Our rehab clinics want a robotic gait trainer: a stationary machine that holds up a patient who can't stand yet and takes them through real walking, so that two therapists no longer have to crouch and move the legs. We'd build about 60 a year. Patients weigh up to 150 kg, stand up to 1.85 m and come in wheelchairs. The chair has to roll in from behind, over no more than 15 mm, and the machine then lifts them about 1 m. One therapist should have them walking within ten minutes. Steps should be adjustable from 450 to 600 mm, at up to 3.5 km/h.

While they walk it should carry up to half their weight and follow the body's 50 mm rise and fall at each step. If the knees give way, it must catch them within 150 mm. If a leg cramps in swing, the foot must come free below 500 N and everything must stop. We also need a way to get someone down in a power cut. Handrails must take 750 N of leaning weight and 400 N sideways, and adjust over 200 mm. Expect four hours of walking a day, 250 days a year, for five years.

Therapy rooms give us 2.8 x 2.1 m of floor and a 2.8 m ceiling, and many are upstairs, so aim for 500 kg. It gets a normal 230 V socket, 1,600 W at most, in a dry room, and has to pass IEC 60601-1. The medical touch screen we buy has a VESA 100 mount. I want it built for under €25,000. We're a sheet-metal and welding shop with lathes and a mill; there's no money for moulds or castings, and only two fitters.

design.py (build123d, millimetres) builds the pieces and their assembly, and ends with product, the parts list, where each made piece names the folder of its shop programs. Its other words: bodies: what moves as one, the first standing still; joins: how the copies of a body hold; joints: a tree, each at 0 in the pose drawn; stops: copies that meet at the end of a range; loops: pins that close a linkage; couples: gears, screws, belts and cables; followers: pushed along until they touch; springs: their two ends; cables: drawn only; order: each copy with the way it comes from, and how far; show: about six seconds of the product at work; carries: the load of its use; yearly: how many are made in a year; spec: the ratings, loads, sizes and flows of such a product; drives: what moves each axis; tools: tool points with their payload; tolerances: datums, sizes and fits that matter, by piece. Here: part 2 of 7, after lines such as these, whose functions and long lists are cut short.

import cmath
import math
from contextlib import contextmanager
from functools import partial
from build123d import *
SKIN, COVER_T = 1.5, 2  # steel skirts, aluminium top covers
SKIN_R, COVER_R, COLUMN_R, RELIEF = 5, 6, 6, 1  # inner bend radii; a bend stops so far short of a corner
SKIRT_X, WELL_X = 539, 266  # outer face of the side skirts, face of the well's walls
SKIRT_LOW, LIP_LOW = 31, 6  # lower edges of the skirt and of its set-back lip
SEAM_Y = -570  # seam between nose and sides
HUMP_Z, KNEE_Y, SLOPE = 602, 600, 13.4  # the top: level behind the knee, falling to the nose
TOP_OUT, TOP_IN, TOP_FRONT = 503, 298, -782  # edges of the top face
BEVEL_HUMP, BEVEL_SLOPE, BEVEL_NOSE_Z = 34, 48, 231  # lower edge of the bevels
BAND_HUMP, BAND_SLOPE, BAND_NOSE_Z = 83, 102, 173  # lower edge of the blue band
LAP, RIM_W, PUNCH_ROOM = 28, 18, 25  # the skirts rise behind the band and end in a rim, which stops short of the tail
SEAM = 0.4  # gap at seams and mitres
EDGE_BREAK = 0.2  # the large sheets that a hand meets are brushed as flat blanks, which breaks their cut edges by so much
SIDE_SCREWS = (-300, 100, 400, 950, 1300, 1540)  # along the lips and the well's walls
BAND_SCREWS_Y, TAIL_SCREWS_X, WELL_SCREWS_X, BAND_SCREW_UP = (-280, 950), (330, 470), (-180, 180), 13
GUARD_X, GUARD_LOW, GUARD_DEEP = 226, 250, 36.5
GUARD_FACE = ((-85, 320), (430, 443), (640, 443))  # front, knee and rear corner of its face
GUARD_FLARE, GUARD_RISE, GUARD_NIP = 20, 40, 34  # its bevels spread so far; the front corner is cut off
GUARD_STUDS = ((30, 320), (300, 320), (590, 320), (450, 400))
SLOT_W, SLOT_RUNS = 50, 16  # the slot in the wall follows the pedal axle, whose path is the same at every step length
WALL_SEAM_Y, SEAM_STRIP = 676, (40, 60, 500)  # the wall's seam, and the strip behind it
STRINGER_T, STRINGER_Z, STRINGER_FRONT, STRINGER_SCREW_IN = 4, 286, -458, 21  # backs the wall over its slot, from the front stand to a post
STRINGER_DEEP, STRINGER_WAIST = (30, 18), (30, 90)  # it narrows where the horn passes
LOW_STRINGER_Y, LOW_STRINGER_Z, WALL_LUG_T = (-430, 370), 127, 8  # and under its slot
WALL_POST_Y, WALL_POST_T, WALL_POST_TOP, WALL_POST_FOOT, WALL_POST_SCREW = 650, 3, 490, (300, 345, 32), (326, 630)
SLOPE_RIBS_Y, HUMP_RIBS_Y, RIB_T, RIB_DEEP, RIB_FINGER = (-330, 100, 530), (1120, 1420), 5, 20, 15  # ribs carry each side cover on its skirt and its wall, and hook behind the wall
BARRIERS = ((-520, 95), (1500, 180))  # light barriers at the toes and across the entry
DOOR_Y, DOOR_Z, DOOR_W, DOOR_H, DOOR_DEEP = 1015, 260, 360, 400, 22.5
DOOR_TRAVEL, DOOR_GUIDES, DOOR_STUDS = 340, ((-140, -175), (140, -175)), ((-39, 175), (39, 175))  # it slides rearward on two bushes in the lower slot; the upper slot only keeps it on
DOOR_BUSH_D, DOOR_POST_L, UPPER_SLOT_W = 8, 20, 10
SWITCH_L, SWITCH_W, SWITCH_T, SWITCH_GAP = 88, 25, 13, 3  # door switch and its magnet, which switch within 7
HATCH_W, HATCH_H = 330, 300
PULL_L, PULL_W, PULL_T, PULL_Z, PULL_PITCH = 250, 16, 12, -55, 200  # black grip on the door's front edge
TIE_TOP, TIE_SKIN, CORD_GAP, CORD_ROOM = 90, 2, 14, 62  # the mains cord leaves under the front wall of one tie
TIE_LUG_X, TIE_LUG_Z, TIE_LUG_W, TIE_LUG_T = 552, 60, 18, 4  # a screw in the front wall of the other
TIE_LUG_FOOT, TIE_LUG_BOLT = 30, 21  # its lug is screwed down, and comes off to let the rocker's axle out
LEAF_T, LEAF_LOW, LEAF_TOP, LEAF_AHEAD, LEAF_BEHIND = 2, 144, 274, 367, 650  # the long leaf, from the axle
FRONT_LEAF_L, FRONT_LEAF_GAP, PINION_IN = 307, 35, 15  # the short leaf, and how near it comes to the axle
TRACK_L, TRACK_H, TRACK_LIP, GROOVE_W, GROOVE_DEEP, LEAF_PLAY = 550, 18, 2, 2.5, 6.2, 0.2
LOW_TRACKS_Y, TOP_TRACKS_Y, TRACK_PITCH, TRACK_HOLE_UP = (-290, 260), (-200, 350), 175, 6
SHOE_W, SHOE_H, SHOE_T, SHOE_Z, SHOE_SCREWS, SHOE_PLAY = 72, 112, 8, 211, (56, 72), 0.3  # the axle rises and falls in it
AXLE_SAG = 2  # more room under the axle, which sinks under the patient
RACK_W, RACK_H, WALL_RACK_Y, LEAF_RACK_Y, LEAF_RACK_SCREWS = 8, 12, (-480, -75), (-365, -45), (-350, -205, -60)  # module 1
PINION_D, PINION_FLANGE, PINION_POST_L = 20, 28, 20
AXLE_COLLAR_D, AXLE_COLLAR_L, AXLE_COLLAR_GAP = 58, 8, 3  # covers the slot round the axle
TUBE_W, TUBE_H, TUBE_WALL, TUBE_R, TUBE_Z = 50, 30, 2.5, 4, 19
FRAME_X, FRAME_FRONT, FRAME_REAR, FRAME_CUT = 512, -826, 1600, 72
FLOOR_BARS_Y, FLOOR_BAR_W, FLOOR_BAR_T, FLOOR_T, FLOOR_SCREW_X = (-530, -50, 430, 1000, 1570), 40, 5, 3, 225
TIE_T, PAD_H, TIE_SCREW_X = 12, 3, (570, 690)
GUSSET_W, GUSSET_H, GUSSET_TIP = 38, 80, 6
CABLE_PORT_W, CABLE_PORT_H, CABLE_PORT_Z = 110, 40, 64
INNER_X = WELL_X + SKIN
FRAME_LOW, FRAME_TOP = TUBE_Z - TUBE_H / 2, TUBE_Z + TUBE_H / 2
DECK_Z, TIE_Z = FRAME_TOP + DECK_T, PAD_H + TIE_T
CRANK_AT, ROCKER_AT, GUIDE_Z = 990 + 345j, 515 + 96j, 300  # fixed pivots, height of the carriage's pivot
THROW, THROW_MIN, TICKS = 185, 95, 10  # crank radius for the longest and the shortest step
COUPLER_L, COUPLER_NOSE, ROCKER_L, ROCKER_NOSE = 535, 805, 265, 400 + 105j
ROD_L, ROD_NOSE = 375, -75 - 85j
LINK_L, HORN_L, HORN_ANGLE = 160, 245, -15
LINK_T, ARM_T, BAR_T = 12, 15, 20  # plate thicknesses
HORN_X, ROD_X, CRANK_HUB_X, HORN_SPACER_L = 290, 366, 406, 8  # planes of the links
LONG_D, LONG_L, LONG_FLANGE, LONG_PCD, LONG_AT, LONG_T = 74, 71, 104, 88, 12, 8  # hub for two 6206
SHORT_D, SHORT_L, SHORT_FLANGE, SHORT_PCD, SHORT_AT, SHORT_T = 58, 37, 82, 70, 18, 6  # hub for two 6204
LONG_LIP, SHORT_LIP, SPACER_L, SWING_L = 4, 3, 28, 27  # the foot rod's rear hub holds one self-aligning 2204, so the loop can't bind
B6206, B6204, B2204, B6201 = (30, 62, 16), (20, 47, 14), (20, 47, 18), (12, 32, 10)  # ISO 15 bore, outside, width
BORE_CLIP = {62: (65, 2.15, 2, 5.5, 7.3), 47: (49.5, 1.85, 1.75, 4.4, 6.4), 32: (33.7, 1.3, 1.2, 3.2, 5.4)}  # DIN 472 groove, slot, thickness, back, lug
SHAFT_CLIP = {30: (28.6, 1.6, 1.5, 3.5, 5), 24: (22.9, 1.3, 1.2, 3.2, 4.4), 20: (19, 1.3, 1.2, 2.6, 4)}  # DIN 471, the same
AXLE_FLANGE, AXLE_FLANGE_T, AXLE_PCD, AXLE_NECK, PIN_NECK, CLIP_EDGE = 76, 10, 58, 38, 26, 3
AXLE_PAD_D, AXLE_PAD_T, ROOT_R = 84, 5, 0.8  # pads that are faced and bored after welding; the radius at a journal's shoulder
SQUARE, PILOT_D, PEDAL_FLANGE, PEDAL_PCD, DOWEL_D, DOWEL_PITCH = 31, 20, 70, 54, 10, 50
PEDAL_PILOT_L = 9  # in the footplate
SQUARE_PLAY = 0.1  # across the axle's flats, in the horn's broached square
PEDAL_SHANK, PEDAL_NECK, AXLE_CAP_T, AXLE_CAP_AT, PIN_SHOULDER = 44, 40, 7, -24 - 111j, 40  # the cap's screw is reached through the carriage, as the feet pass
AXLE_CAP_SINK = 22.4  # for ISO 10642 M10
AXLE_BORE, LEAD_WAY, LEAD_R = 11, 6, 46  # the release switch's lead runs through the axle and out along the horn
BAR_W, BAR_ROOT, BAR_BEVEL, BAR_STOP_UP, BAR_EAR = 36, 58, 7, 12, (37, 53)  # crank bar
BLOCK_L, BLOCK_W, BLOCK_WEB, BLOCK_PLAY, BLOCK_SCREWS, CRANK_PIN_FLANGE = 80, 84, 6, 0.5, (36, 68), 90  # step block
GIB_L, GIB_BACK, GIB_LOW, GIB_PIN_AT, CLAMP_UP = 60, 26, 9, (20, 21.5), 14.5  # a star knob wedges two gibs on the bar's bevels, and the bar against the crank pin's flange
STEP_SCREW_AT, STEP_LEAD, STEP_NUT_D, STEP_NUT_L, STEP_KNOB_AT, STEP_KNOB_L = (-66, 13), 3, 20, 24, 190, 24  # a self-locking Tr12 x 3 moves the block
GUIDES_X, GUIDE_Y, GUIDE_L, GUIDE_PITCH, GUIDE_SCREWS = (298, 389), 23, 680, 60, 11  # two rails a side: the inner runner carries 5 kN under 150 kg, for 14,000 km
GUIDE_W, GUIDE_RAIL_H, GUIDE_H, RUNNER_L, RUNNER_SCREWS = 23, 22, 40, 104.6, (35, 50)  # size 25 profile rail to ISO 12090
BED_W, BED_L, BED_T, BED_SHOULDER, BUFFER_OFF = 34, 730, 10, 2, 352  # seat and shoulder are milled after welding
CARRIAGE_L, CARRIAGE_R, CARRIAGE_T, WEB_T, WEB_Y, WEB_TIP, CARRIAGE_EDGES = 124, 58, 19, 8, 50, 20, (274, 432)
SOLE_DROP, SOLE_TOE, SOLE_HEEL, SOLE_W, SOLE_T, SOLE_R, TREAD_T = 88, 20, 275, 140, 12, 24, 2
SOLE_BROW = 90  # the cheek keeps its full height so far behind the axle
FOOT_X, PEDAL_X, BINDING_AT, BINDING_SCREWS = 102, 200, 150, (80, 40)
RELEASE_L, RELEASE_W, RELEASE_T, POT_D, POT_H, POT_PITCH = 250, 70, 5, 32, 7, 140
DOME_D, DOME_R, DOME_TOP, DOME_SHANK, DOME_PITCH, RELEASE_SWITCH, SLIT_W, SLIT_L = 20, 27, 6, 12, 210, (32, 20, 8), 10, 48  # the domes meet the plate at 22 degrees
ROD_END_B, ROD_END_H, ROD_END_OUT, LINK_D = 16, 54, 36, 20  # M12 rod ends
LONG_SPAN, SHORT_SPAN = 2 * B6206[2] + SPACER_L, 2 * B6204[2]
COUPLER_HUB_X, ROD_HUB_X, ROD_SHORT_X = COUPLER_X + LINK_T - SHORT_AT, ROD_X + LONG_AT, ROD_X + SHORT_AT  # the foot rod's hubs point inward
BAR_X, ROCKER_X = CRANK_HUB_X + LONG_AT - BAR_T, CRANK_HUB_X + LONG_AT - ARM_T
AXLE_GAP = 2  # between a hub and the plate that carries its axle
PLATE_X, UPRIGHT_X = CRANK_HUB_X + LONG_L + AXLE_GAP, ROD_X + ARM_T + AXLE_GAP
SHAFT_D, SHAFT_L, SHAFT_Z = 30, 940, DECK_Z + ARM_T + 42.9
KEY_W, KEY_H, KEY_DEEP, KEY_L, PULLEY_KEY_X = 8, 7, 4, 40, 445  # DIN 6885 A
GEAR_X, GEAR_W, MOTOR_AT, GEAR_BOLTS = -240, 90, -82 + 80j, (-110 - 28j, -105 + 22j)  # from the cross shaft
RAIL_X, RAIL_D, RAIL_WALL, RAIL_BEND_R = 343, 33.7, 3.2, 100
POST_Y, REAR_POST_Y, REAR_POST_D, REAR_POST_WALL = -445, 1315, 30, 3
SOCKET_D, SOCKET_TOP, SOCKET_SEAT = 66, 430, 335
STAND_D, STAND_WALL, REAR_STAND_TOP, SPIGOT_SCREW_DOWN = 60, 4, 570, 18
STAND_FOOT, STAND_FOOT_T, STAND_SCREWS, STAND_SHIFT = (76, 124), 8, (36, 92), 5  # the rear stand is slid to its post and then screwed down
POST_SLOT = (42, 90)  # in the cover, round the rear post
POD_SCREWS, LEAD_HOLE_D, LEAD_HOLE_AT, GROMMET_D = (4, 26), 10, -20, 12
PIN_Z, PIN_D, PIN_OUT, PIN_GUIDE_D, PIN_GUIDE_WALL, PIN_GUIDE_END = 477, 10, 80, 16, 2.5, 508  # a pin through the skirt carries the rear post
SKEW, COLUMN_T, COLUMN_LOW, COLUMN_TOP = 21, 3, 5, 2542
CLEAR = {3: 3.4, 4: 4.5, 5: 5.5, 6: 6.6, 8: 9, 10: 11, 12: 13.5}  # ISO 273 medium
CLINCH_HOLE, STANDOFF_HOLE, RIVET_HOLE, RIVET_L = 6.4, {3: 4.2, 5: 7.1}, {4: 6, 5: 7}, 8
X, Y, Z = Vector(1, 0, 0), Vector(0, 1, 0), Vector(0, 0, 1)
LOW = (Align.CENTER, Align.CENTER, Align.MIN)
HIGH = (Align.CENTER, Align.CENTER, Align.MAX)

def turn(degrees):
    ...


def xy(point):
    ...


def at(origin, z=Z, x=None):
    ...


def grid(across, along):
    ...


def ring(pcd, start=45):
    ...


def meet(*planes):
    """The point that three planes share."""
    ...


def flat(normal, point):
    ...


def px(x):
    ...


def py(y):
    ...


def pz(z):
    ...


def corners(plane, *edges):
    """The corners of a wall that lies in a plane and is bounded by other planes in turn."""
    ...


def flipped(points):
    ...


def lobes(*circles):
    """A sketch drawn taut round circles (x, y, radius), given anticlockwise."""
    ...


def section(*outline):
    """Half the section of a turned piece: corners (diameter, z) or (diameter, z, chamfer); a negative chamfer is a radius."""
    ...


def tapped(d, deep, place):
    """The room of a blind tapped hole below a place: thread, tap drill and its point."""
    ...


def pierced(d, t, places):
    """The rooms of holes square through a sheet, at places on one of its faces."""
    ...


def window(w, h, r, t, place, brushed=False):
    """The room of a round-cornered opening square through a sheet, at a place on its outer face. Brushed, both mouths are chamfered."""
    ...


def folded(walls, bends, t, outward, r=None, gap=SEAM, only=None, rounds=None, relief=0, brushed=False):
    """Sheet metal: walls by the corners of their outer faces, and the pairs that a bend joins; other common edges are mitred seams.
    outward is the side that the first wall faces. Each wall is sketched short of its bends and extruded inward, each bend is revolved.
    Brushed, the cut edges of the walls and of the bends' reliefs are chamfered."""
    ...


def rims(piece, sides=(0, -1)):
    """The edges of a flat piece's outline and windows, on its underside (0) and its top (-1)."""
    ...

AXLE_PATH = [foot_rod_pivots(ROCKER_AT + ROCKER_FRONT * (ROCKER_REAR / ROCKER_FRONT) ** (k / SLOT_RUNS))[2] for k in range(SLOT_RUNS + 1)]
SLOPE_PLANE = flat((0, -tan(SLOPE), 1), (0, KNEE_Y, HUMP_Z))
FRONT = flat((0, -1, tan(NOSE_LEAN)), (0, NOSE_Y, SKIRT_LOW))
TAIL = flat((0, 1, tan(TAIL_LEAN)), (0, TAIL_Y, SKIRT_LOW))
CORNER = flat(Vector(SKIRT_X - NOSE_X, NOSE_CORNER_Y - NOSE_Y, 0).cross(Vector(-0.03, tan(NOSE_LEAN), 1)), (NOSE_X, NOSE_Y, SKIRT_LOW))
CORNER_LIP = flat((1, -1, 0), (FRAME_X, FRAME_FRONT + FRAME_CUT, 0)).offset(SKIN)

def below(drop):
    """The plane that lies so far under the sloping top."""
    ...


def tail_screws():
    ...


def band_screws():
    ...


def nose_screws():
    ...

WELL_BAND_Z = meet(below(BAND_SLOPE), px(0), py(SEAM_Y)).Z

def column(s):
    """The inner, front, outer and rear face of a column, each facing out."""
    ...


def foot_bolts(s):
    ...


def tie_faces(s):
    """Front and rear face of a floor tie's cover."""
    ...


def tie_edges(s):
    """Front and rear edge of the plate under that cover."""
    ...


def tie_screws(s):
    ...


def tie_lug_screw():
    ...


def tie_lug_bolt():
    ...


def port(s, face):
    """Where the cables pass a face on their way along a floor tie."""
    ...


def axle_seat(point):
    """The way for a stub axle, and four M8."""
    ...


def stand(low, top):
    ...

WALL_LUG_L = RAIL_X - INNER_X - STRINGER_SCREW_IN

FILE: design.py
def make_wall_lug():
    """On the front stand, with x from its axis toward the well."""
    with BuildPart() as part:
        with BuildSketch():
            add(lobes((STAND_D / 3, -18, 0), (WALL_LUG_L, 0, 9), (STAND_D / 3, 18, 0)))
            Circle(STAND_D / 2 + 0.05, mode=Mode.SUBTRACT)
            with Locations((WALL_LUG_L, 0)):
                Circle(3, mode=Mode.SUBTRACT)  # M6
        extrude(amount=WALL_LUG_T)
    return part.part


REAR_STAND_LOW = DECK_Z + STAND_FOOT_T


def make_rear_stand():
    with BuildPart() as part:
        add(stand(REAR_STAND_LOW, REAR_STAND_TOP))
        with Locations(at((0, 0, PIN_Z - REAR_STAND_LOW), X)):
            Hole(PIN_HOLE / 2)
    return part.part


def make_stand_foot():
    with BuildPart() as part:
        with BuildSketch():
            RectangleRounded(*STAND_FOOT, 10)
            with Locations(grid(*STAND_SCREWS)):
                SlotCenterToCenter(2 * STAND_SHIFT, CLEAR[8], rotation=90, mode=Mode.SUBTRACT)
        extrude(amount=STAND_FOOT_T)
    return part.part


PIN_HOLE, PIN_GUIDE_L = PIN_D + 0.5, PIN_GUIDE_END - RAIL_X - STAND_D / 2


def make_pin_guide():
    with BuildPart() as part:
        with BuildSketch():
            Circle(PIN_GUIDE_D / 2)
            Circle(PIN_GUIDE_D / 2 - PIN_GUIDE_WALL, mode=Mode.SUBTRACT)
        extrude(amount=PIN_GUIDE_L)
    return part.part


def column_room(s, low, high, play=0.05):
    """The outline of a level plate between two heights that just fits into a column."""
    edges = []
    for face in column(s):
        wall, across = face.offset(-COLUMN_T - play), Vector(face.z_dir.X, face.z_dir.Y, 0).normalized()
        z = high if face.z_dir.Z > 0 else low
        edges.append(flat(across, meet(wall, flat(across.cross(Z), face.origin), pz(z))))
    return edges


def plan(*edges):
    points = [(p.X, p.Y) for p in corners(Plane.XY, *edges)]
    return points if sum(a[0] * b[1] - a[1] * b[0] for a, b in zip(points, points[1:] + points[:1])) > 0 else points[::-1]


def foot_window():
    """Lightens the hoist column's foot between its two rows of bolts."""
    bolts = foot_bolts(-1)
    front, rear = ((Vector(bolts[k]) + Vector(bolts[k + 3])) / 2 for k in (0, 2))
    return lobes((front.X, front.Y + 5, 36), (rear.X, rear.Y - 5, 36))


def tie_plate(s):
    inner = column_room(s, PAD_H, TIE_Z, 3)[0]
    with BuildPart() as part:
        with BuildSketch() as outline:
            Polygon(*plan(*column_room(s, PAD_H, TIE_Z, 3)), align=None)
            fillet(outline.vertices(), 6)
            Polygon(*plan(px(s * FRAME_X), tie_edges(s)[0], inner.offset(-20), tie_edges(s)[1]), align=None)
            with Locations(foot_bolts(s)):
                Circle(6, mode=Mode.SUBTRACT)  # M12
            if s < 0:
                add(foot_window(), mode=Mode.SUBTRACT)
                with Locations(tuple(tie_lug_bolt().position)[:2]):
                    Circle(2.5, mode=Mode.SUBTRACT)  # M5
        extrude(amount=TIE_T)
        add([tapped(5, 10, Pos(0, 0, -PAD_H) * place * Pos(0, 0, -TIE_SKIN)) for place in tie_screws(s)], mode=Mode.SUBTRACT)
    return part.part


def make_hoist_tie_plate():
    return tie_plate(-1)


def make_control_tie_plate():
    return tie_plate(1)


def make_tie_lug():
    """Stands on the hoist tie's plate, with the cover's screw at the origin."""
    a, low = TIE_LUG_W / 2, TIE_Z - TIE_LUG_Z
    walls = {"upright": [(-a, low, 0), (a, low, 0), (a, a, 0), (-a, a, 0)], "foot": [(-a, low, 0), (a, low, 0), (a, low, -TIE_LUG_FOOT), (-a, low, -TIE_LUG_FOOT)]}
    with BuildPart() as part:
        add(folded(walls, [("upright", "foot")], TIE_LUG_T, Z, rounds={"upright": 4, "foot": 4}))
        add(pierced(5, TIE_LUG_T, [Location()]), mode=Mode.SUBTRACT)  # M5
        add(pierced(CLEAR[5], TIE_LUG_T, [at((0, low, -TIE_LUG_BOLT), Y)]), mode=Mode.SUBTRACT)
    return part.part


# ---- Gait linkage

def hub(d, length, flange, pcd, flange_at, flange_t, lip, bearing, span, screw):
    seat, (groove, slot, *_) = bearing[1], BORE_CLIP[bearing[1]]
    clip = lip + span
    with BuildPart() as part:
        revolve(section((seat - 7, 0), (d, 0, 1), (d, flange_at), (flange, flange_at, 0.5), (flange, flange_at + flange_t, 0.5), (d, flange_at + flange_t), (d, length, 1),
                        (seat, length, 1), (seat, clip + slot), (groove, clip + slot), (groove, clip), (seat, clip), (seat, lip), (seat - 7, lip)), Axis.Z)
        with Locations(ring(pcd)):
            Hole(CLEAR[screw] / 2)
    return part.part


def make_long_hub():
    return hub(LONG_D, LONG_L, LONG_FLANGE, LONG_PCD, LONG_AT, LONG_T, LONG_LIP, B6206, LONG_SPAN, 8)


def make_short_hub():
    return hub(SHORT_D, SHORT_L, SHORT_FLANGE, SHORT_PCD, SHORT_AT, SHORT_T, SHORT_LIP, B6204, SHORT_SPAN, 6)


def make_swing_hub():
    return hub(SHORT_D, SWING_L, SHORT_FLANGE, SHORT_PCD, SHORT_AT, SHORT_T, SHORT_LIP, B2204, B2204[2], 6)


def sleeve(bore, outside, length, edge=0.3):
    with BuildPart() as part:
        revolve(section((bore, 0), (outside, 0, edge), (outside, length, edge), (bore, length)), Axis.Z)
    return part.part


def make_outer_spacer():
    return sleeve(55, B6206[1] - 0.2, SPACER_L, 0.5)


def make_inner_spacer():
    return sleeve(B6206[0] + 0.3, AXLE_NECK, SPACER_L, 0.5)


def make_horn_spacer():
    return sleeve(12.2, 24, HORN_SPACER_L, 0.5)


def make_axle_spacer():
    return sleeve(B6206[0] + 0.3, PEDAL_NECK, ROD_HUB_X - LONG_LIP - LONG_SPAN - HORN_X - ARM_T, 0.5)


def make_axle_cap():
    with BuildPart() as part:
        add(sleeve(CLEAR[10], AXLE_NECK, AXLE_CAP_T, 0.5))
        with Locations((0, 0, AXLE_CAP_T)):
            CounterSinkHole(CLEAR[10] / 2, AXLE_CAP_SINK / 2, counter_sink_angle=90)
    return part.part


def make_axle_collar():
    return sleeve(PEDAL_NECK - 0.1, AXLE_COLLAR_D, AXLE_COLLAR_L, 2)


def journal(d, start, span, end=None):
    """Corners of a bearing journal from the radius at its shoulder, with its circlip groove, up to the chamfered end."""
    groove, slot, *_ = SHAFT_CLIP[d]
    clip = start + span
    return (d, start, -ROOT_R if d == B6206[0] else -ROOT_R / 2), (d, clip), (groove, clip), (groove, clip + slot), (d, clip + slot), (d, end or clip + slot + CLIP_EDGE, 0.8), (0, end or clip + slot + CLIP_EDGE)


def make_stub_axle():
    neck, shoulder = AXLE_NECK - 0.04, AXLE_FLANGE_T + AXLE_PAD_T + LINK_T + AXLE_GAP + LONG_L - LONG_LIP - LONG_SPAN
    with BuildPart() as part:
        revolve(section((0, 0), (AXLE_FLANGE, 0, 1), (AXLE_FLANGE, AXLE_FLANGE_T, 0.5), (neck, AXLE_FLANGE_T), (neck, shoulder, 0.5), *journal(30, shoulder, LONG_SPAN)), Axis.Z)
        with Locations(ring(AXLE_PCD)):
            Hole(CLEAR[8] / 2)
    return part.part


PEDAL_AXLE_X = PEDAL_X - PEDAL_PILOT_L
PEDAL_AXLE_L, AXLE_COLLAR_X = ROD_HUB_X - LONG_LIP - 0.5 - PEDAL_AXLE_X, WELL_X - AXLE_COLLAR_GAP - AXLE_COLLAR_L
SQUARE_Z, SQUARE_L = HORN_X - PEDAL_AXLE_X, ARM_T - 1


def make_pedal_axle():
    """One screw in its end draws bearings, spacers and horn up to the shoulder behind the square."""
    face, seat, root, bore = PEDAL_X - PEDAL_AXLE_X, AXLE_COLLAR_X - PEDAL_AXLE_X, SQUARE_Z + SQUARE_L, SQUARE_Z + LEAD_WAY + 2
    with BuildPart() as part:
        revolve(section((AXLE_BORE, 0, 1), (PILOT_D - 0.05, 0, 0.8), (PILOT_D - 0.05, face), (PEDAL_FLANGE, face, 0.5), (PEDAL_FLANGE, face + AXLE_FLANGE_T, 2), (PEDAL_SHANK, face + AXLE_FLANGE_T, -ROOT_R),
                        (PEDAL_SHANK, seat, 0.5), (PEDAL_NECK, seat), (PEDAL_NECK, root, 0.5), (B6206[0], root, -ROOT_R), (B6206[0], PEDAL_AXLE_L, 0.8), (0, PEDAL_AXLE_L),
                        (0, bore + 0.3 * AXLE_BORE), (AXLE_BORE, bore)), Axis.Z)
        with BuildSketch(Plane.XY.offset(SQUARE_Z)):
            Circle(PEDAL_SHANK / 2)
            Rectangle(SQUARE - SQUARE_PLAY, SQUARE - SQUARE_PLAY, mode=Mode.SUBTRACT)
        extrude(amount=ARM_T, mode=Mode.SUBTRACT)
        with Locations(at((0, 0, SQUARE_Z + LEAD_WAY / 2 + 0.5), X)):
            Cylinder(LEAD_WAY / 2 - 0.5, SQUARE, align=LOW, mode=Mode.SUBTRACT)
        with Locations([(x, y, face + AXLE_FLANGE_T) for x, y in ring(PEDAL_PCD)]):
            Hole(4)  # M8
        with GridLocations(DOWEL_PITCH, 0, 2, 1):
            Hole(DOWEL_D / 2)
        add(tapped(10, 22, Pos(0, 0, PEDAL_AXLE_L)), mode=Mode.SUBTRACT)
    return part.part


def make_crank_pin():
    shoulder = BAR_X - COUPLER_HUB_X - SHORT_LIP - SHORT_SPAN
    with BuildPart() as part:
        revolve(section((0, 0), (CRANK_PIN_FLANGE, 0, 0.5), (CRANK_PIN_FLANGE, LINK_T, 1), (PIN_NECK, LINK_T), (PIN_NECK, shoulder, 0.5), *journal(20, shoulder, SHORT_SPAN)), Axis.Z)
        with Locations(grid(*BLOCK_SCREWS)):
            Hole(4)  # M8
    return part.part


def pin_in_rocker(bearing_x, span):
    """A pilot in the rocker, a shoulder that its end screw draws against it, and a journal that begins at bearing_x."""
    face = ARM_T - 0.5
    shoulder = face + ROCKER_X - bearing_x
    with BuildPart() as part:
        revolve(section((0, 0), (PILOT_D - 0.04, 0, 0.8), (PILOT_D - 0.04, face), (PIN_SHOULDER, face, 0.5), (PIN_SHOULDER, shoulder - 9, 2), (PIN_NECK, shoulder - 9), (PIN_NECK, shoulder, 0.5),
                        *journal(20, shoulder, span)), Axis.Z)
        add(tapped(10, 21, at((0, 0, 0), -Z)), mode=Mode.SUBTRACT)
    return part.part


def make_rocker_pin():
    return pin_in_rocker(COUPLER_HUB_X + SHORT_LIP + SHORT_SPAN, SHORT_SPAN)


def make_rod_pin():
    return pin_in_rocker(ROD_SHORT_X - SHORT_LIP, B2204[2])


def hub_seat(point, d, pcd, screw):
    """Pilot hole and four screw holes for a hub."""
    with BuildSketch() as holes:
        with Locations(xy(point)):
            Circle(d / 2 + 0.1)
            with Locations(ring(pcd)):
                Circle(screw / 2)
    return holes.sketch


BAR_SHOULDER, BAR_TIP = THROW_MIN - BLOCK_L / 2, THROW + BLOCK_L / 2
BEVEL_START, BLOCK_H = THROW_MIN - GIB_L / 2, BAR_T + BLOCK_PLAY + BLOCK_WEB
TICKS_X = [BAR_TIP - 2 - k * (THROW - THROW_MIN) / (TICKS - 1) for k in range(TICKS)]  # read 2 inside the block's outer end


def make_crank_bar():
    y, z = STEP_SCREW_AT
    with BuildPart() as part:
        with BuildSketch():
            add(lobes((0, 0, BAR_ROOT), (BAR_SHOULDER, -BAR_W, 0), (BAR_SHOULDER, BAR_W, 0)))
            Rectangle(BAR_TIP, BAR_W, align=(Align.MIN, Align.CENTER))
            Polygon((BAR_EAR[0], y - 11), (BAR_EAR[1], y - 11), (BAR_EAR[1], 0), (BAR_EAR[0], 0), align=None)  # bears the step screw
            add(hub_seat(0j, LONG_D, LONG_PCD, CLEAR[8]), mode=Mode.SUBTRACT)
        extrude(amount=BAR_T)
        for side in (-1, 1):  # bevels for the gibs, with the cutter's run-out
            edge, r = side * (BAR_W / 2 + 1), BAR_BEVEL + 1
            with BuildSketch(Plane.YZ.offset(BEVEL_START)):
                Polygon((edge, BAR_T - r), (edge + r, BAR_T), (edge - r, BAR_T), align=None)
            extrude(amount=BAR_TIP, mode=Mode.SUBTRACT)
            with Locations((BEVEL_START, edge, BAR_T - r)):
                Cone(0, r, r, align=LOW, mode=Mode.SUBTRACT)
        with BuildSketch(Plane.XY.offset(BAR_T)):
            with Locations([(x, 0) for x in TICKS_X]):
                SlotOverall(15, 1, rotation=90)
        extrude(amount=-0.4, mode=Mode.SUBTRACT)
        with Locations(at((BAR_EAR[1], y, z), X)):
            Cylinder(4.1, BAR_EAR[1] - BAR_EAR[0], align=HIGH, mode=Mode.SUBTRACT)
        add(tapped(8, 12, at((BAR_TIP, 0, BAR_STOP_UP), X)), mode=Mode.SUBTRACT)
    return part.part


NUT_LUG = (STEP_NUT_L - BLOCK_L / 2, STEP_SCREW_AT[0] - 15)
GIB_PINS = [(side * GIB_PIN_AT[0], side * GIB_PIN_AT[1]) for side in (-1, 1)]


def make_step_block():
    a, b = BLOCK_L / 2, BLOCK_W / 2
    with BuildPart() as part:
        with BuildSketch() as outline:
            Polygon((-a, NUT_LUG[1]), NUT_LUG, (NUT_LUG[0], -b), (a, -b), (a, b), (-a, b), align=None)
            fillet(outline.vertices().sort_by_distance((NUT_LUG[0], -b, 0))[0], 10)
        extrude(amount=BLOCK_H)
        with Locations((0, -GIB_BACK, 0)):
            Box(BLOCK_L, 2 * GIB_BACK + BLOCK_PLAY, BLOCK_H - BLOCK_WEB, align=(Align.CENTER, Align.MIN, Align.MIN), mode=Mode.SUBTRACT)
        with Locations(grid(*BLOCK_SCREWS)):
            Hole(CLEAR[8] / 2)
        with Locations(GIB_PINS):
            Hole(2)
        with Locations(at((0, b, CLAMP_UP), Y)):
            Cylinder(4, b, align=HIGH, mode=Mode.SUBTRACT)  # M8
        with Locations(at((-a, *STEP_SCREW_AT), X)):
            Cylinder(STEP_NUT_D / 2, STEP_NUT_L, align=LOW, mode=Mode.SUBTRACT)
    return part.part


GIB_TOP, GIB_SLANT = BLOCK_H - BLOCK_WEB, BAR_W / 2 + BAR_T - BAR_BEVEL

GIB_SECTION = ((GIB_SLANT - GIB_LOW, GIB_LOW), (GIB_BACK, GIB_LOW), (GIB_BACK, GIB_TOP), (GIB_SLANT - GIB_TOP, GIB_TOP))


def make_gib():
    with BuildPart() as part:
        with BuildSketch(Plane.YZ):
            Polygon(*GIB_SECTION, align=None)
        extrude(amount=GIB_L / 2, both=True)
        with Locations((*GIB_PIN_AT, GIB_TOP)):
            Hole(2.5, 6.5)  # it floats on a pin
    return part.part


COUPLER_CLAMPS, ROD_CLAMPS = ((70, 0), (610, 0)), ((72, 0), (312, 0))  # holes that hold these links on the mill


def make_coupler():
    with BuildPart() as part:
        with BuildSketch():
            add([lobes((0, 0, 20), (COUPLER_L, 0, 36)), lobes((COUPLER_L, 0, 36), (COUPLER_NOSE, 0, 16))])
            with Locations((0, 0), (COUPLER_L, 0)):
                Circle(SHORT_FLANGE / 2 + 3)
            add([hub_seat(p, SHORT_D, SHORT_PCD, 6) for p in (0j, COUPLER_L + 0j)], mode=Mode.SUBTRACT)
            add([lobes((105, 0, 8), (260, 0, 12)), lobes((305, 0, 13), (COUPLER_L - 75, 0, 16))], mode=Mode.SUBTRACT)
            with Locations((COUPLER_NOSE, 0)):
                Circle(6, mode=Mode.SUBTRACT)  # M12
            with Locations(*COUPLER_CLAMPS):
                Circle(CLEAR[6] / 2, mode=Mode.SUBTRACT)
        extrude(amount=LINK_T)
    return part.part


def make_rocker():
    with BuildPart() as part:
        with BuildSketch():
            add(lobes((0, 0, 53), (ROCKER_L, 0, 30), (*xy(ROCKER_NOSE), 26)))
            add(hub_seat(0j, LONG_D, LONG_PCD, 8), mode=Mode.SUBTRACT)
            add(lobes((88, 11, 26), (215, 8, 12), (305, 70, 12)), mode=Mode.SUBTRACT)
            with Locations((ROCKER_L, 0), xy(ROCKER_NOSE)):
                Circle(PILOT_D / 2, mode=Mode.SUBTRACT)
        extrude(amount=ARM_T)
    return part.part


def make_foot_rod():
    with BuildPart() as part:
        with BuildSketch():
            add([lobes((*xy(ROD_NOSE), 54), (0, 0, 54)), lobes((0, 0, 36), (ROD_L, 0, 18))])
            with Locations((ROD_L, 0)):
                Circle(SHORT_FLANGE / 2 + 3)
            add([hub_seat(0j, LONG_D, LONG_PCD, 8), hub_seat(ROD_NOSE, LONG_D, LONG_PCD, 8), hub_seat(ROD_L + 0j, SHORT_D, SHORT_PCD, 6)], mode=Mode.SUBTRACT)
            add(lobes((108, 0, 16), (ROD_L - 95, 0, 8)), mode=Mode.SUBTRACT)
            with Locations(*ROD_CLAMPS):
                Circle(CLEAR[6] / 2, mode=Mode.SUBTRACT)
        extrude(amount=ARM_T)
    return part.part


def make_horn():
    with BuildPart() as part:
        with BuildSketch():
            add(lobes((0, 0, 34), (HORN_L, 0, 15)))
            Rectangle(SQUARE, SQUARE, mode=Mode.SUBTRACT)
            add(lobes((85, 0, 14), (HORN_L - 60, 0, 8)), mode=Mode.SUBTRACT)
            with Locations((HORN_L, 0)):
                Circle(6, mode=Mode.SUBTRACT)  # M12
            with Locations((LEAD_R, 0)):
                Circle(LEAD_WAY / 2 + 1, mode=Mode.SUBTRACT)
        extrude(amount=ARM_T)
        Box(LEAD_R, LEAD_WAY, LEAD_WAY, align=(Align.MIN, Align.CENTER, Align.MIN), mode=Mode.SUBTRACT)  # for the lead
    return part.part


LINK_BAR_L = LINK_L - 2 * ROD_END_OUT


def make_heel_link():
    with BuildPart() as part:
        revolve(section((0, 0), (LINK_D, 0, 1), (LINK_D, LINK_BAR_L, 1), (0, LINK_BAR_L)), Axis.Z)
        add([tapped(12, 24, at((0, 0, 0), -Z)), tapped(12, 24, Pos(0, 0, LINK_BAR_L))], mode=Mode.SUBTRACT)
    return part.part


CARRIAGE_Z = DECK_Z + BED_T + GUIDE_H
CARRIAGE_X, CARRIAGE_W, PIVOT_UP = sum(CARRIAGE_EDGES) / 2, CARRIAGE_EDGES[1] - CARRIAGE_EDGES[0], GUIDE_Z - CARRIAGE_Z - CARRIAGE_T
CARRIAGE_SCREWS = [(x - CARRIAGE_X + a, b) for x in GUIDES_X for a, b in grid(*RUNNER_SCREWS)]


def make_carriage_foot():
    with BuildPart() as part:
        with BuildSketch():
            RectangleRounded(CARRIAGE_W, CARRIAGE_L, 6)
            with Locations(CARRIAGE_SCREWS):
                Circle(CLEAR[6] / 2, mode=Mode.SUBTRACT)
        extrude(amount=CARRIAGE_T)
    return part.part


def make_carriage_upright():
    with BuildPart() as part:
        with BuildSketch():
            add(lobes((-CARRIAGE_R - 1, 0, 0), (CARRIAGE_R + 1, 0, 0), (0, PIVOT_UP, CARRIAGE_R)))
            add(axle_seat(1j * PIVOT_UP), mode=Mode.SUBTRACT)
            with Locations(xy(1j * PIVOT_UP + AXLE_CAP_AT)):
                SlotOverall(40, 30, mode=Mode.SUBTRACT)
        extrude(amount=LINK_T)
    return part.part


def make_carriage_web():
    """Two back the upright to above its axle: 150 kg on the pedal give 55 MPa at their welds."""
    wide, high = CARRIAGE_EDGES[1] - UPRIGHT_X - LINK_T - 3, PIVOT_UP + 15
    with BuildPart() as part:
        with BuildSketch():
            Polygon((0, 0), (wide, 0), (wide, GUSSET_TIP), (WEB_TIP, high), (0, high), align=None)
        extrude(amount=WEB_T)
    return part.part


def make_left_footplate():
    """x toward the heel, y up from the axle, z outward from the machine's middle."""
    low, inner, rear, front = -SOLE_DROP - SOLE_T, FOOT_X - SOLE_W / 2, SOLE_HEEL - 75, -PEDAL_FLANGE / 2 - 10
    bend_top = low + SOLE_T + SOLE_R
    walls = {"sole": [(SOLE_TOE, low, inner), (SOLE_HEEL, low, inner), (SOLE_HEEL, low, PEDAL_X), (SOLE_TOE, low, PEDAL_X)],
             "cheek": [(x, y, PEDAL_X) for x, y in ((SOLE_TOE, low), (rear, low), (rear, bend_top + 24), (SOLE_BROW, 40), (front, 40), (front, -18), (SOLE_TOE, bend_top + 13))]}
    middle, (long, wide, _) = at((BINDING_AT, low, FOOT_X), -Y, X), RELEASE_SWITCH
    with BuildPart() as part:
        add(folded(walls, [("sole", "cheek")], SOLE_T, -Y, SOLE_R, rounds={"sole": 35, "cheek": 20}))
        add(pierced(PILOT_D, SOLE_T, [Pos(0, 0, PEDAL_X)]), mode=Mode.SUBTRACT)
        add(pierced(CLEAR[8], SOLE_T, [Pos(x, y, PEDAL_X) for x, y in ring(PEDAL_PCD, HORN_ANGLE + 45)]), mode=Mode.SUBTRACT)
        add(pierced(DOWEL_D, SOLE_T, [Pos(*xy(a * DOWEL_PITCH / 2 * turn(HORN_ANGLE)), PEDAL_X) for a in (-1, 1)]), mode=Mode.SUBTRACT)
        for d, pitch in ((POT_D + 0.2, POT_PITCH), (DOME_SHANK, DOME_PITCH)):
            add(pierced(d, SOLE_T, [middle * Pos(a * pitch / 2, 0, 0) for a in (-1, 1)]), mode=Mode.SUBTRACT)
        add(window(long + 0.2, wide + 0.2, 2, SOLE_T, middle), mode=Mode.SUBTRACT)
        add(window(SLIT_W, SLIT_L, 4, SOLE_T, middle * Pos(0, SLIT_L / 2, 0)), mode=Mode.SUBTRACT)  # for the switch's lead
    return part.part


def other_hand(piece, about=Plane.YZ):
    with BuildPart() as part:
        add(piece, mode=Mode.PRIVATE)
        mirror(piece, about=about)
    return part.part


def make_right_footplate():
    return other_hand(make_left_footplate(), Plane.XY)


def make_release_plate():
    with BuildPart() as part:
        with BuildSketch():
            RectangleRounded(RELEASE_L, RELEASE_W, 20)
            with GridLocations(DOME_PITCH, 0, 2, 1):
                Circle(DOME_D / 2 + 0.1, mode=Mode.SUBTRACT)
            with Locations(grid(*BINDING_SCREWS)):
                Circle(3, mode=Mode.SUBTRACT)  # M6
        extrude(amount=RELEASE_T)
    return part.part


def make_locating_dome():
    shank, rim = DOME_SHANK + 0.04, 0.2
    top = rim + math.sqrt(DOME_R**2 - DOME_TOP**2 / 4) - math.sqrt(DOME_R**2 - DOME_D**2 / 4)
    with BuildPart() as part:
        with BuildSketch(Plane.XZ):
            with BuildLine():
                Polyline((DOME_TOP / 2, top), (0, top), (0, 1 - SOLE_T), (shank / 2 - 0.5, 1 - SOLE_T), (shank / 2, 1.5 - SOLE_T), (shank / 2, 0), (DOME_D / 2, 0), (DOME_D / 2, rim))
                RadiusArc((DOME_D / 2, rim), (DOME_TOP / 2, top), -DOME_R)
            make_face()
        revolve(axis=Axis.Z)
    return part.part


def make_tread():
    with BuildPart() as part:
        with BuildSketch():
            RectangleRounded(RELEASE_L, RELEASE_W, 20)
            with Locations(grid(*BINDING_SCREWS)):
                Circle(CLEAR[6] / 2, mode=Mode.SUBTRACT)
        extrude(amount=TREAD_T)
    return part.part


KEYS_X = (-PULLEY_KEY_X, GEAR_X + GEAR_W / 2, PULLEY_KEY_X)


def make_cross_shaft():
    with BuildPart() as part:
        revolve(section((0, -SHAFT_L / 2), (SHAFT_D, -SHAFT_L / 2, 1), (SHAFT_D, SHAFT_L / 2, 1), (0, SHAFT_L / 2)), Axis.Z)
        with BuildSketch(Plane(origin=(SHAFT_D / 2 - KEY_DEEP, 0, 0), x_dir=Z, z_dir=X)):
            with Locations([(x, 0) for x in KEYS_X]):
                SlotOverall(KEY_L, KEY_W)
        extrude(amount=KEY_H, mode=Mode.SUBTRACT)
    return part.part


# ---- Skirts and covers

SWITCH_Z = DOOR_Z + DOOR_STUDS[0][1] + SWITCH_W + SWITCH_GAP


def side_skirt(s):
    side, lip, under = px(SKIRT_X), px(FRAME_X + SKIN), pz(SKIRT_LOW)
    slope, hump, seam, rim = below(BAND_SLOPE - LAP), pz(HUMP_Z - BAND_HUMP + LAP), py(SEAM_Y + SEAM / 2), px(SKIRT_X - RIM_W)
    ridge, end = py(meet(slope, hump, side).Y), py(FRAME_REAR - PUNCH_ROOM)
    walls = {"side": corners(side, seam, under, TAIL, hump, slope),
             "sill": corners(under, seam, side, end, lip), "lip": corners(lip, seam, under, end, pz(LIP_LOW)),
             "slope rim": corners(slope, seam, side, py(ridge.origin.Y - 2), rim), "hump rim": corners(hump, py(ridge.origin.Y + 2), side, TAIL.offset(-RIM_W - PUNCH_ROOM), rim),
             "tail": corners(TAIL, side, hump, px(INNER_X + SEAM), pz(LIP_LOW))}
    ends = [meet(edge, px(s * FRAME_X), Plane.XY).Y for edge in tie_edges(s)]
    on_side = lambda y, z: at((SKIRT_X, y, z), X, Y)
    with BuildPart() as part:
        add(folded(walls, [("side", "sill"), ("sill", "lip"), ("side", "slope rim"), ("side", "hump rim"), ("side", "tail")], SKIN, X, SKIN_R, brushed=True))
        add(pierced(CLEAR[5], SKIN, [at((FRAME_X + SKIN, y, TUBE_Z), X) for y in SIDE_SCREWS]) + pierced(CLINCH_HOLE, SKIN, tail_screws()), mode=Mode.SUBTRACT)
        add(window(PIN_D + 2 + 2 * STAND_SHIFT, PIN_D + 2, 5, SKIN, on_side(REAR_POST_Y, PIN_Z), brushed=True), mode=Mode.SUBTRACT)
        add(pierced(5, SKIN, [on_side(DOOR_Y + y, SWITCH_Z) for y, _ in DOOR_STUDS]), mode=Mode.SUBTRACT)
        add(window(HATCH_W, HATCH_H, 20, SKIN, on_side(DOOR_Y, DOOR_Z), brushed=True), mode=Mode.SUBTRACT)
        for ((first, z), (last, _)), ends_by, wide in ((DOOR_GUIDES, DOOR_BUSH_D, DOOR_BUSH_D + 0.4), (DOOR_STUDS, UPPER_SLOT_W, UPPER_SLOT_W)):
            add(window(last - first + DOOR_TRAVEL + ends_by, wide, 1, SKIN, on_side(DOOR_Y + (first + last + DOOR_TRAVEL) / 2, DOOR_Z + z), brushed=True), mode=Mode.SUBTRACT)
        add(window(CABLE_PORT_W, CABLE_PORT_H, 15, SKIN, on_side(port(s, px(s * SKIRT_X)).position.Y, CABLE_PORT_Z), brushed=True), mode=Mode.SUBTRACT)
        add(window(ends[1] - ends[0] + 6, 2 * (TIE_Z + 1), 2, SKIN, at((FRAME_X + SKIN, sum(ends) / 2, 0), X, Y), brushed=True), mode=Mode.SUBTRACT)
    return part.part


def make_left_skirt():
    return side_skirt(1)


def make_right_skirt():
    return other_hand(side_skirt(-1))


def make_nose_skirt():
    side, under, seam, low = px(SKIRT_X), pz(SKIRT_LOW), py(SEAM_Y - SEAM / 2), pz(LIP_LOW)
    side_lip, front_lip, top = px(FRAME_X + SKIN), py(FRAME_FRONT - SKIN), below(BAND_SLOPE - LAP + 6)
    a, b, c, d = meet(FRONT, CORNER, under), meet(CORNER, side, under), meet(CORNER_LIP, side_lip, under), meet(CORNER_LIP, front_lip, under)
    half = {"corner": corners(CORNER, FRONT, under, side, top), "side": corners(side, CORNER, under, seam, top),
            "corner sill": [a, b, c, d], "side sill": [b, meet(side, seam, under), meet(side_lip, seam, under), c],
            "corner lip": corners(CORNER_LIP, front_lip, under, side_lip, low), "side lip": corners(side_lip, CORNER_LIP, under, seam, low)}
    both = lambda *points: [*points, *flipped(points)[::-1]]
    walls = {"front": both(a, meet(FRONT, CORNER, top)), "sill": both(a, d), "lip": both(d, meet(CORNER_LIP, front_lip, low))}
    bends = [("front", "sill"), ("sill", "lip")]
    for hand, mirrored in (("left ", list), ("right ", flipped)):
        walls |= {hand + name: mirrored(points) for name, points in half.items()}
        bends += [("front", hand + "corner"), (hand + "corner", hand + "side")]
        bends += [(hand + name + one, hand + name + other) for name in ("corner", "side") for one, other in (("", " sill"), (" sill", " lip"))]
    with BuildPart() as part:
        add(folded(walls, bends, SKIN, -Y, SKIN_R, relief=RELIEF, brushed=True))
        add(pierced(CLEAR[5], SKIN, nose_screws()), mode=Mode.SUBTRACT)
    return part.part


def pedal_slot():
    with BuildSketch() as slot:
        for a, b in zip(AXLE_PATH, AXLE_PATH[1:]):
            SlotCenterPoint(xy((a + b) / 2), xy(b), SLOT_W)
    return slot.sketch


LOW_TRACK_Z, TOP_TRACK_Z = LEAF_LOW - LEAF_PLAY + GROOVE_DEEP - TRACK_H, LEAF_TOP + LEAF_PLAY - GROOVE_DEEP + TRACK_H  # their backs
TRACK_HOLES = (-TRACK_PITCH, 0, TRACK_PITCH)
LOW_TRACK_SCREWS = [(y + dy, LOW_TRACK_Z + TRACK_HOLE_UP) for y in LOW_TRACKS_Y for dy in TRACK_HOLES]
TOP_TRACK_STUDS = [(y + dy, TOP_TRACK_Z - TRACK_HOLE_UP) for y in TOP_TRACKS_Y for dy in TRACK_HOLES]


def wall_panel(*edges):
    with BuildPart() as part:
        with BuildSketch():
            Polygon(*[(p.Y, p.Z) for p in corners(px(0), *edges)], align=None)
            add(pedal_slot(), mode=Mode.SUBTRACT)
            for d, spots in ((CLEAR[5], [(y, TUBE_Z) for y in SIDE_SCREWS]), (CLEAR[5], GUARD_STUDS), (CLINCH_HOLE, band_screws()), (12.2, BARRIERS), (CLEAR[4], LOW_TRACK_SCREWS), (4, TOP_TRACK_STUDS)):
                with Locations(*spots):
                    Circle(d / 2, mode=Mode.SUBTRACT)
        extrude(amount=SKIN)
    return part.part


WALL_LOW = FRAME_LOW + FLOOR_BAR_T + 1


def make_well_wall():
    return wall_panel(py(SEAM_Y + SEAM), pz(WALL_LOW), py(WALL_SEAM_Y - SEAM), below(BAND_SLOPE - LAP))


def make_rear_wall():
    with BuildPart() as part:
        add(wall_panel(py(WALL_SEAM_Y + SEAM), pz(WALL_LOW), TAIL, pz(HUMP_Z - BAND_HUMP + LAP)))
        chamfer(rims(part), EDGE_BREAK)
    return part.part


def make_seam_strip():
    wide, low, high = SEAM_STRIP
    with BuildPart() as part:
        with BuildSketch():
            with Locations((WALL_SEAM_Y, (low + high) / 2)):
                RectangleRounded(wide, high - low, 4)
        extrude(amount=SKIN)
    return part.part


def make_wall_stringer():
    """In plan: x away from the wall, y as in the machine."""
    (wide, narrow), end = STRINGER_DEEP, WALL_POST_Y - WALL_POST_T
    with BuildPart() as part:
        with BuildSketch() as outline:
            Polygon((0, STRINGER_FRONT), (wide, STRINGER_FRONT), (wide, STRINGER_WAIST[0]), (narrow, STRINGER_WAIST[1]), (narrow, end), (0, end), align=None)
            fillet(outline.vertices().sort_by_distance((wide, STRINGER_FRONT, 0))[0], 8)
            with Locations((STRINGER_SCREW_IN, POST_Y)):
                SlotCenterToCenter(4, CLEAR[6], mode=Mode.SUBTRACT)
        extrude(amount=STRINGER_T)
    return part.part


def make_low_stringer():
    front, rear = LOW_STRINGER_Y
    with BuildPart() as part:
        with BuildSketch():
            Polygon((0, front), (STRINGER_DEEP[1], front + 10), (STRINGER_DEEP[1], rear - 10), (0, rear), align=None)
        extrude(amount=STRINGER_T)
    return part.part


TRACK_W = 3 * TRACK_LIP + 2 * GROOVE_W
GROOVES = (TRACK_LIP + GROOVE_W / 2, 2 * TRACK_LIP + 1.5 * GROOVE_W)  # their middles, from the wall
FRONT_LEAF_X, LEAF_X = (INNER_X + groove - LEAF_T / 2 for groove in GROOVES)


def make_left_wall_post():
    """It stands on the deck, and is notched for the long leaf."""
    inner, outer, foot = WALL_POST_FOOT
    clear, low, high = INNER_X + TRACK_W + 1.5, LEAF_LOW - 4, LEAF_TOP + 4
    web = ((inner, DECK_Z), (outer, DECK_Z), (outer, DECK_Z + 13), (inner + 10, STRINGER_Z + STRINGER_T), (clear, WALL_POST_TOP), (INNER_X, WALL_POST_TOP),
           (INNER_X, high), (clear, high), (clear, low), (INNER_X, low), (INNER_X, DECK_Z + 26), (inner, DECK_Z + 13))
    walls = {"web": [(x, WALL_POST_Y, z) for x, z in web], "foot": [(x, y, DECK_Z) for x, y in ((inner, WALL_POST_Y), (outer, WALL_POST_Y), (outer, WALL_POST_Y - foot), (inner, WALL_POST_Y - foot))]}
    with BuildPart() as part:
        add(folded(walls, [("web", "foot")], WALL_POST_T, Y, rounds={"foot": 4}))
        add(window(CLEAR[6] + 4, CLEAR[6], 3, WALL_POST_T, Pos(*WALL_POST_SCREW, DECK_Z)), mode=Mode.SUBTRACT)
    return part.part


def make_right_wall_post():
    return other_hand(make_left_wall_post())


def make_shutter_track():
    """Along x, with its back on z = 0."""
    with BuildPart() as part:
        Box(TRACK_L, TRACK_W, TRACK_H, align=LOW)
        with Locations([(0, groove - TRACK_W / 2, TRACK_H) for groove in GROOVES]):
            Box(TRACK_L, GROOVE_W, GROOVE_DEEP, align=HIGH, mode=Mode.SUBTRACT)
        with Locations([at((x, 0, TRACK_HOLE_UP), Y) for x in TRACK_HOLES]):
            Cylinder(CLEAR[4] / 2, TRACK_W, mode=Mode.SUBTRACT)
    return part.part


PINION_Z = LOW_TRACK_Z + RACK_H + PINION_D / 2
LEAF_RACK_Z = PINION_Z + (PINION_D + RACK_H) / 2
AXLE_LOW, AXLE_HIGH = (f(point.imag for point in AXLE_PATH) for f in (min, max))


def axle_way(wide):
    """The room that the pedal axle rises and falls in."""
    with BuildSketch() as slot:
        with Locations((0, (AXLE_LOW - AXLE_SAG + AXLE_HIGH) / 2)):
            SlotCenterToCenter(AXLE_HIGH - AXLE_LOW + AXLE_SAG + 2, wide, rotation=90)
    return slot.sketch


def make_long_leaf():
    """In side view, with x = 0 at the pedal axle. Its front half passes over the pinion's post."""
    step, raised = -SHOE_W / 2 - 4, PINION_Z + 4
    with BuildPart() as part:
        with BuildSketch() as outline:
            Polygon((-LEAF_AHEAD, raised), (step, raised), (step, LEAF_LOW), (LEAF_BEHIND, LEAF_LOW), (LEAF_BEHIND, LEAF_TOP), (-LEAF_AHEAD, LEAF_TOP), align=None)
            fillet(outline.vertices(), 4)
            add(axle_way(PEDAL_NECK + 4), mode=Mode.SUBTRACT)
            with Locations([(x, SHOE_Z + z) for x, z in grid(*SHOE_SCREWS)] + [(x, LEAF_RACK_Z) for x in LEAF_RACK_SCREWS]):
                Circle(CLEAR[3] / 2, mode=Mode.SUBTRACT)
        extrude(amount=LEAF_T)
    return part.part


def make_short_leaf():
    """In side view, with x = 0 at its rear edge."""
    with BuildPart() as part:
        with BuildSketch():
            with Locations((0, LEAF_LOW)):
                RectangleRounded(FRONT_LEAF_L, LEAF_TOP - LEAF_LOW, 4, align=(Align.MAX, Align.MIN))
            with Locations((-PINION_IN, PINION_Z)):
                Circle(STANDOFF_HOLE[3] / 2, mode=Mode.SUBTRACT)
        extrude(amount=LEAF_T)
    return part.part


def make_shutter_shoe():
    with BuildPart() as part:
        with BuildSketch():
            with Locations((0, SHOE_Z)):
                RectangleRounded(SHOE_W, SHOE_H, 8)
                with Locations(grid(*SHOE_SCREWS)):
                    Circle(1.5, mode=Mode.SUBTRACT)  # M3
            add(axle_way(PEDAL_NECK + SHOE_PLAY), mode=Mode.SUBTRACT)
        extrude(amount=SHOE_T)
    return part.part


def make_well_front():
    low = FRAME_LOW + 2
    with BuildPart() as part:
        with BuildSketch():
            with Locations((0, low)):
                RectangleRounded(2 * INNER_X - SEAM, WELL_BAND_Z + LAP - low, 2, align=(Align.CENTER, Align.MIN))
            for d, z in ((CLEAR[5], TUBE_Z), (CLINCH_HOLE, WELL_BAND_Z + BAND_SCREW_UP)):
                with Locations([(x, z) for x in WELL_SCREWS_X]):
                    Circle(d / 2, mode=Mode.SUBTRACT)
        extrude(amount=SKIN)
    return part.part


def make_left_guard():
    face = [Vector(GUARD_X, y, z) for y, z in ((GUARD_FACE[0][0], GUARD_LOW), *GUARD_FACE, (GUARD_FACE[-1][0], GUARD_LOW))]
    flare = [Vector(GUARD_DEEP, y, z) for y, z in ((-GUARD_FLARE, 0), (0, GUARD_RISE), (0, GUARD_RISE), (GUARD_FLARE, 0))]
    bevels = [flat((b - a).cross(out), a) for a, b, out in zip(face, face[1:], flare)]
    ends, rim = [pz(GUARD_LOW), *bevels, pz(GUARD_LOW)], px(GUARD_X + GUARD_DEEP)
    walls = {"face": face} | {k: corners(bevel, px(GUARD_X), ends[k], rim, ends[k + 2]) for k, bevel in enumerate(bevels)}
    tip = walls[0][2]
    walls[0][2], walls[1][1] = tip - Z * GUARD_NIP, tip + (face[2] - face[1]).normalized() * GUARD_NIP
    walls["nip"] = [face[1], walls[0][2], walls[1][1]]
    with BuildPart() as part:
        add(folded(walls, [("face", k) for k in range(4)] + [(1, "nip")], SKIN, -X, brushed=True))
        add(pierced(STANDOFF_HOLE[5], SKIN, [at((GUARD_X, y, z), X) for y, z in GUARD_STUDS]), mode=Mode.SUBTRACT)
    return part.part


def make_right_guard():
    return other_hand(make_left_guard())


def side_cover(which):
    """The sloping or the level part of the left cover. The two are welded at the knee."""
    hump, seam, ridge, tail = pz(HUMP_Z), py(SEAM_Y + SEAM), py(KNEE_Y), TAIL.offset(COVER_T)
    mid, low = pz(HUMP_Z - BEVEL_HUMP), pz(HUMP_Z - BAND_HUMP)
    top_rear = py(meet(tail, mid, px(0)).Y - TOP_IN + WELL_X - COVER_T - 8)
    walls = {"slope": corners(SLOPE_PLANE, seam, px(TOP_OUT), ridge, px(TOP_IN)), "hump": corners(hump, ridge, px(TOP_OUT), top_rear, px(TOP_IN))}
    bends, rear = [("hump", "rear bevel"), ("rear bevel", "rear band")], []
    for name, x_top, x_band in (("outer", TOP_OUT, SKIRT_X + COVER_T), ("inner", TOP_IN, WELL_X - COVER_T)):
        top, band = px(x_top), px(x_band)
        tops = [meet(top, SLOPE_PLANE, seam), meet(top, hump, ridge), meet(top, hump, top_rear)]
        mids = [meet(band, below(BEVEL_SLOPE), seam), meet(band, below(BEVEL_SLOPE), mid), meet(band, mid, tail)]
        lows = [meet(band, below(BAND_SLOPE), seam), meet(band, below(BAND_SLOPE), low), meet(band, low, tail)]
        for k, part in enumerate(("slope", "hump")):
            walls[f"{name} {part} bevel"] = [tops[k], tops[k + 1], mids[k + 1], mids[k]]
            walls[f"{name} {part} band"] = [mids[k], mids[k + 1], lows[k + 1], lows[k]]
            bends += [(part, f"{name} {part} bevel"), (f"{name} {part} bevel", f"{name} {part} band")]
        rear.append((tops[2], mids[2], lows[2]))
    walls |= {name: [rear[0][k], rear[1][k], rear[1][k + 1], rear[0][k + 1]] for k, name in enumerate(("rear bevel", "rear band"))}
    with BuildPart() as part:
        add(folded(walls, bends, COVER_T, Z, COVER_R, SEAM / 4, [name for name in walls if ("slope" in name) == (which == "slope")], relief=RELIEF, brushed=True))
        socket = at(meet(SLOPE_PLANE, px(RAIL_X), py(POST_Y)), SLOPE_PLANE.z_dir, X)
        add(pierced(SOCKET_D + 3.5, COVER_T, [socket]) + [window(*POST_SLOT, POST_SLOT[0] / 2 - 1, COVER_T, Pos(RAIL_X, REAR_POST_Y, HUMP_Z), brushed=True)], mode=Mode.SUBTRACT)
        add(pierced(CLEAR[5], COVER_T, tail_screws() + [at((WELL_X, y, z), X) for y, z in band_screws()]), mode=Mode.SUBTRACT)
    return part.part


def make_left_slope_cover():
    return side_cover("slope")


def make_left_hump_cover():
    return side_cover("hump")


def make_right_slope_cover():
    return other_hand(side_cover("slope"))


def make_right_hump_cover():
    return other_hand(side_cover("hump"))


def cover_rib(bevel, seat):
    """Across a side cover, with y = 0 in its top face: an arch whose legs stand on the well's wall and on the skirt's rim. A finger goes down behind the wall."""
    inner, outer, gap = WELL_X - COVER_T, SKIRT_X + COVER_T, COVER_T + 0.05
    under, haunch = -COVER_T - RIB_DEEP, -COVER_T - 2 * RIB_DEEP
    with BuildPart() as part:
        with BuildSketch() as outline:
            Polygon((inner, -seat - gap), (outer, -seat - gap), (outer, -bevel), (TOP_OUT, 0), (TOP_IN, 0), (inner, -bevel), align=None)
            offset(amount=-gap, kind=Kind.INTERSECTION)
            fillet(outline.vertices().filter_by_position(Axis.Y, 1 - seat, 0), COVER_R + 2)
            Polygon((inner + RIB_DEEP, -2 * seat), (outer - RIB_DEEP - 2, -2 * seat), (outer - RIB_DEEP - 2, haunch - bevel / 5), (TOP_OUT - 10, under), (TOP_IN + 10, under), (inner + RIB_DEEP, haunch - bevel / 5),
                    align=None, mode=Mode.SUBTRACT)
            wall, tip = INNER_X + 0.3, -seat - RIB_FINGER
            Polygon((wall, 1 - seat), (wall, tip + 8), (wall + 4, tip), (inner + RIB_DEEP, tip), (inner + RIB_DEEP, 1 - seat), align=None)
        extrude(amount=RIB_T / 2, both=True)
    return part.part


def make_slope_rib():
    return cover_rib(BEVEL_SLOPE * SLOPE_PLANE.z_dir.Z, (BAND_SLOPE - LAP) * SLOPE_PLANE.z_dir.Z)


def make_hump_rib():
    return cover_rib(BEVEL_HUMP, BAND_HUMP - LAP)


def make_nose_cover():
    front, corner, side, seam = FRONT.offset(COVER_T), CORNER.offset(COVER_T), px(SKIRT_X + COVER_T), py(SEAM_Y)
    mids = [meet(front, corner, pz(BEVEL_NOSE_Z)), meet(corner, side, below(BEVEL_SLOPE)), meet(side, seam, below(BEVEL_SLOPE))]
    lows = [meet(front, corner, pz(BAND_NOSE_Z)), meet(corner, side, below(BAND_SLOPE)), meet(side, seam, below(BAND_SLOPE))]
    first = meet(SLOPE_PLANE, py(TOP_FRONT), px(mids[0].X - 23))
    tops = [first, meet(SLOPE_PLANE, px(TOP_OUT), flat((mids[0] - first).cross(mids[1] - first), first)), meet(SLOPE_PLANE, px(TOP_OUT), seam)]
    both = lambda *points: [*points, *flipped(points)[::-1]]
    walls = {"top": both(*tops), "bevel": both(tops[0], mids[0]), "band": both(mids[0], lows[0]),
             "rear": both(meet(SLOPE_PLANE, seam, px(TOP_IN)), *[Vector(x, SEAM_Y, z) for x, z in ((TOP_IN, LEAF_TOP + 4), (INNER_X, LEAF_TOP + 4), (INNER_X, WELL_BAND_Z))])}  # the shutters pass its ends
    bends = [("top", "bevel"), ("bevel", "band"), ("top", "rear")]
    for hand, mirrored in (("left", list), ("right", flipped)):
        for k in (0, 1):
            walls[hand, k, "bevel"] = mirrored([tops[k], tops[k + 1], mids[k + 1], mids[k]])
            walls[hand, k, "band"] = mirrored([mids[k], mids[k + 1], lows[k + 1], lows[k]])
            bends += [("top", (hand, k, "bevel")), ((hand, k, "bevel"), (hand, k, "band"))]
    with BuildPart() as part:
        add(folded(walls, bends, COVER_T, Z, COVER_R, relief=RELIEF, brushed=True))
        add(pierced(CLEAR[5], COVER_T, [at((x, SEAM_Y, WELL_BAND_Z + BAND_SCREW_UP), Y) for x in WELL_SCREWS_X]), mode=Mode.SUBTRACT)
    return part.part

def make_door():
    """x rearward, y up, z out from its face. Both upright rims have holes for the pull, so one door fits both sides."""
    face = [Vector(a * DOOR_W / 2, b * DOOR_H / 2, 0) for a, b in ((-1, -1), (1, -1), (1, 1), (-1, 1))]
    walls = {"face": face} | {k: [a, b, b - Z * DOOR_DEEP, a - Z * DOOR_DEEP] for k, (a, b) in enumerate(zip(face, face[1:] + face[:1]))}
    with BuildPart() as part:
        add(folded(walls, [("face", k) for k in range(4)], SKIN, Z, brushed=True))
        add(pierced(STANDOFF_HOLE[5], SKIN, [Pos(x, y, 0) for x, y in DOOR_GUIDES + DOOR_STUDS]), mode=Mode.SUBTRACT)
        add(pierced(CLEAR[4], SKIN, [at((a * DOOR_W / 2, PULL_Z + b * PULL_PITCH / 2, -13), X) for a in (-1, 1) for b in (-1, 1)]), mode=Mode.SUBTRACT)
    return part.part


def make_door_pull():
    with BuildPart() as part:
        Box(PULL_L, PULL_W, PULL_T, align=LOW)
        with GridLocations(PULL_PITCH, 0, 2, 1):
            Hole(2)  # M4
    return part.part


DOOR_BUSH_L = DOOR_DEEP + 0.5 + SKIN + 0.2 - DOOR_POST_L


def make_door_bush():
    with BuildPart() as part:
        revolve(section((5.2, 0), (DOOR_BUSH_D, 0), (DOOR_BUSH_D, DOOR_BUSH_L), (18, DOOR_BUSH_L), (18, DOOR_BUSH_L + 3, 0.5), (5.2, DOOR_BUSH_L + 3)), Axis.Z)
    return part.part


def tie_cover(s):
    front, rear = tie_faces(s)
    post, skirt, top = column(s)[0].offset(1.5), px(s * (SKIRT_X + 1.5)), pz(TIE_TOP)
    walls = {"top": corners(top, front, post, rear, skirt)}
    for name, face, low in (("front", front, CORD_GAP if s > 0 else COLUMN_LOW), ("rear", rear, PAD_H - 1)):
        walls[name] = corners(face, top, post, pz(low), px(s * (FRAME_X + SKIN + 2.5)), pz(SKIRT_LOW - 2.5), skirt)
    with BuildPart() as part:
        add(folded(walls, [("top", "front"), ("top", "rear")], TIE_SKIN, Z, 5))
        add(pierced(CLEAR[5], TIE_SKIN, tie_screws(s) + [tie_lug_screw()] * (s < 0)), mode=Mode.SUBTRACT)
    return part.part


def make_hoist_tie_cover():
    return tie_cover(-1)


def make_control_tie_cover():
    return tie_cover(1)


# ---- Handrails

RAIL_HOLES = ((LEAD_HOLE_D, LEAD_HOLE_AT), *[(CLEAR[4], x) for x in POD_SCREWS])
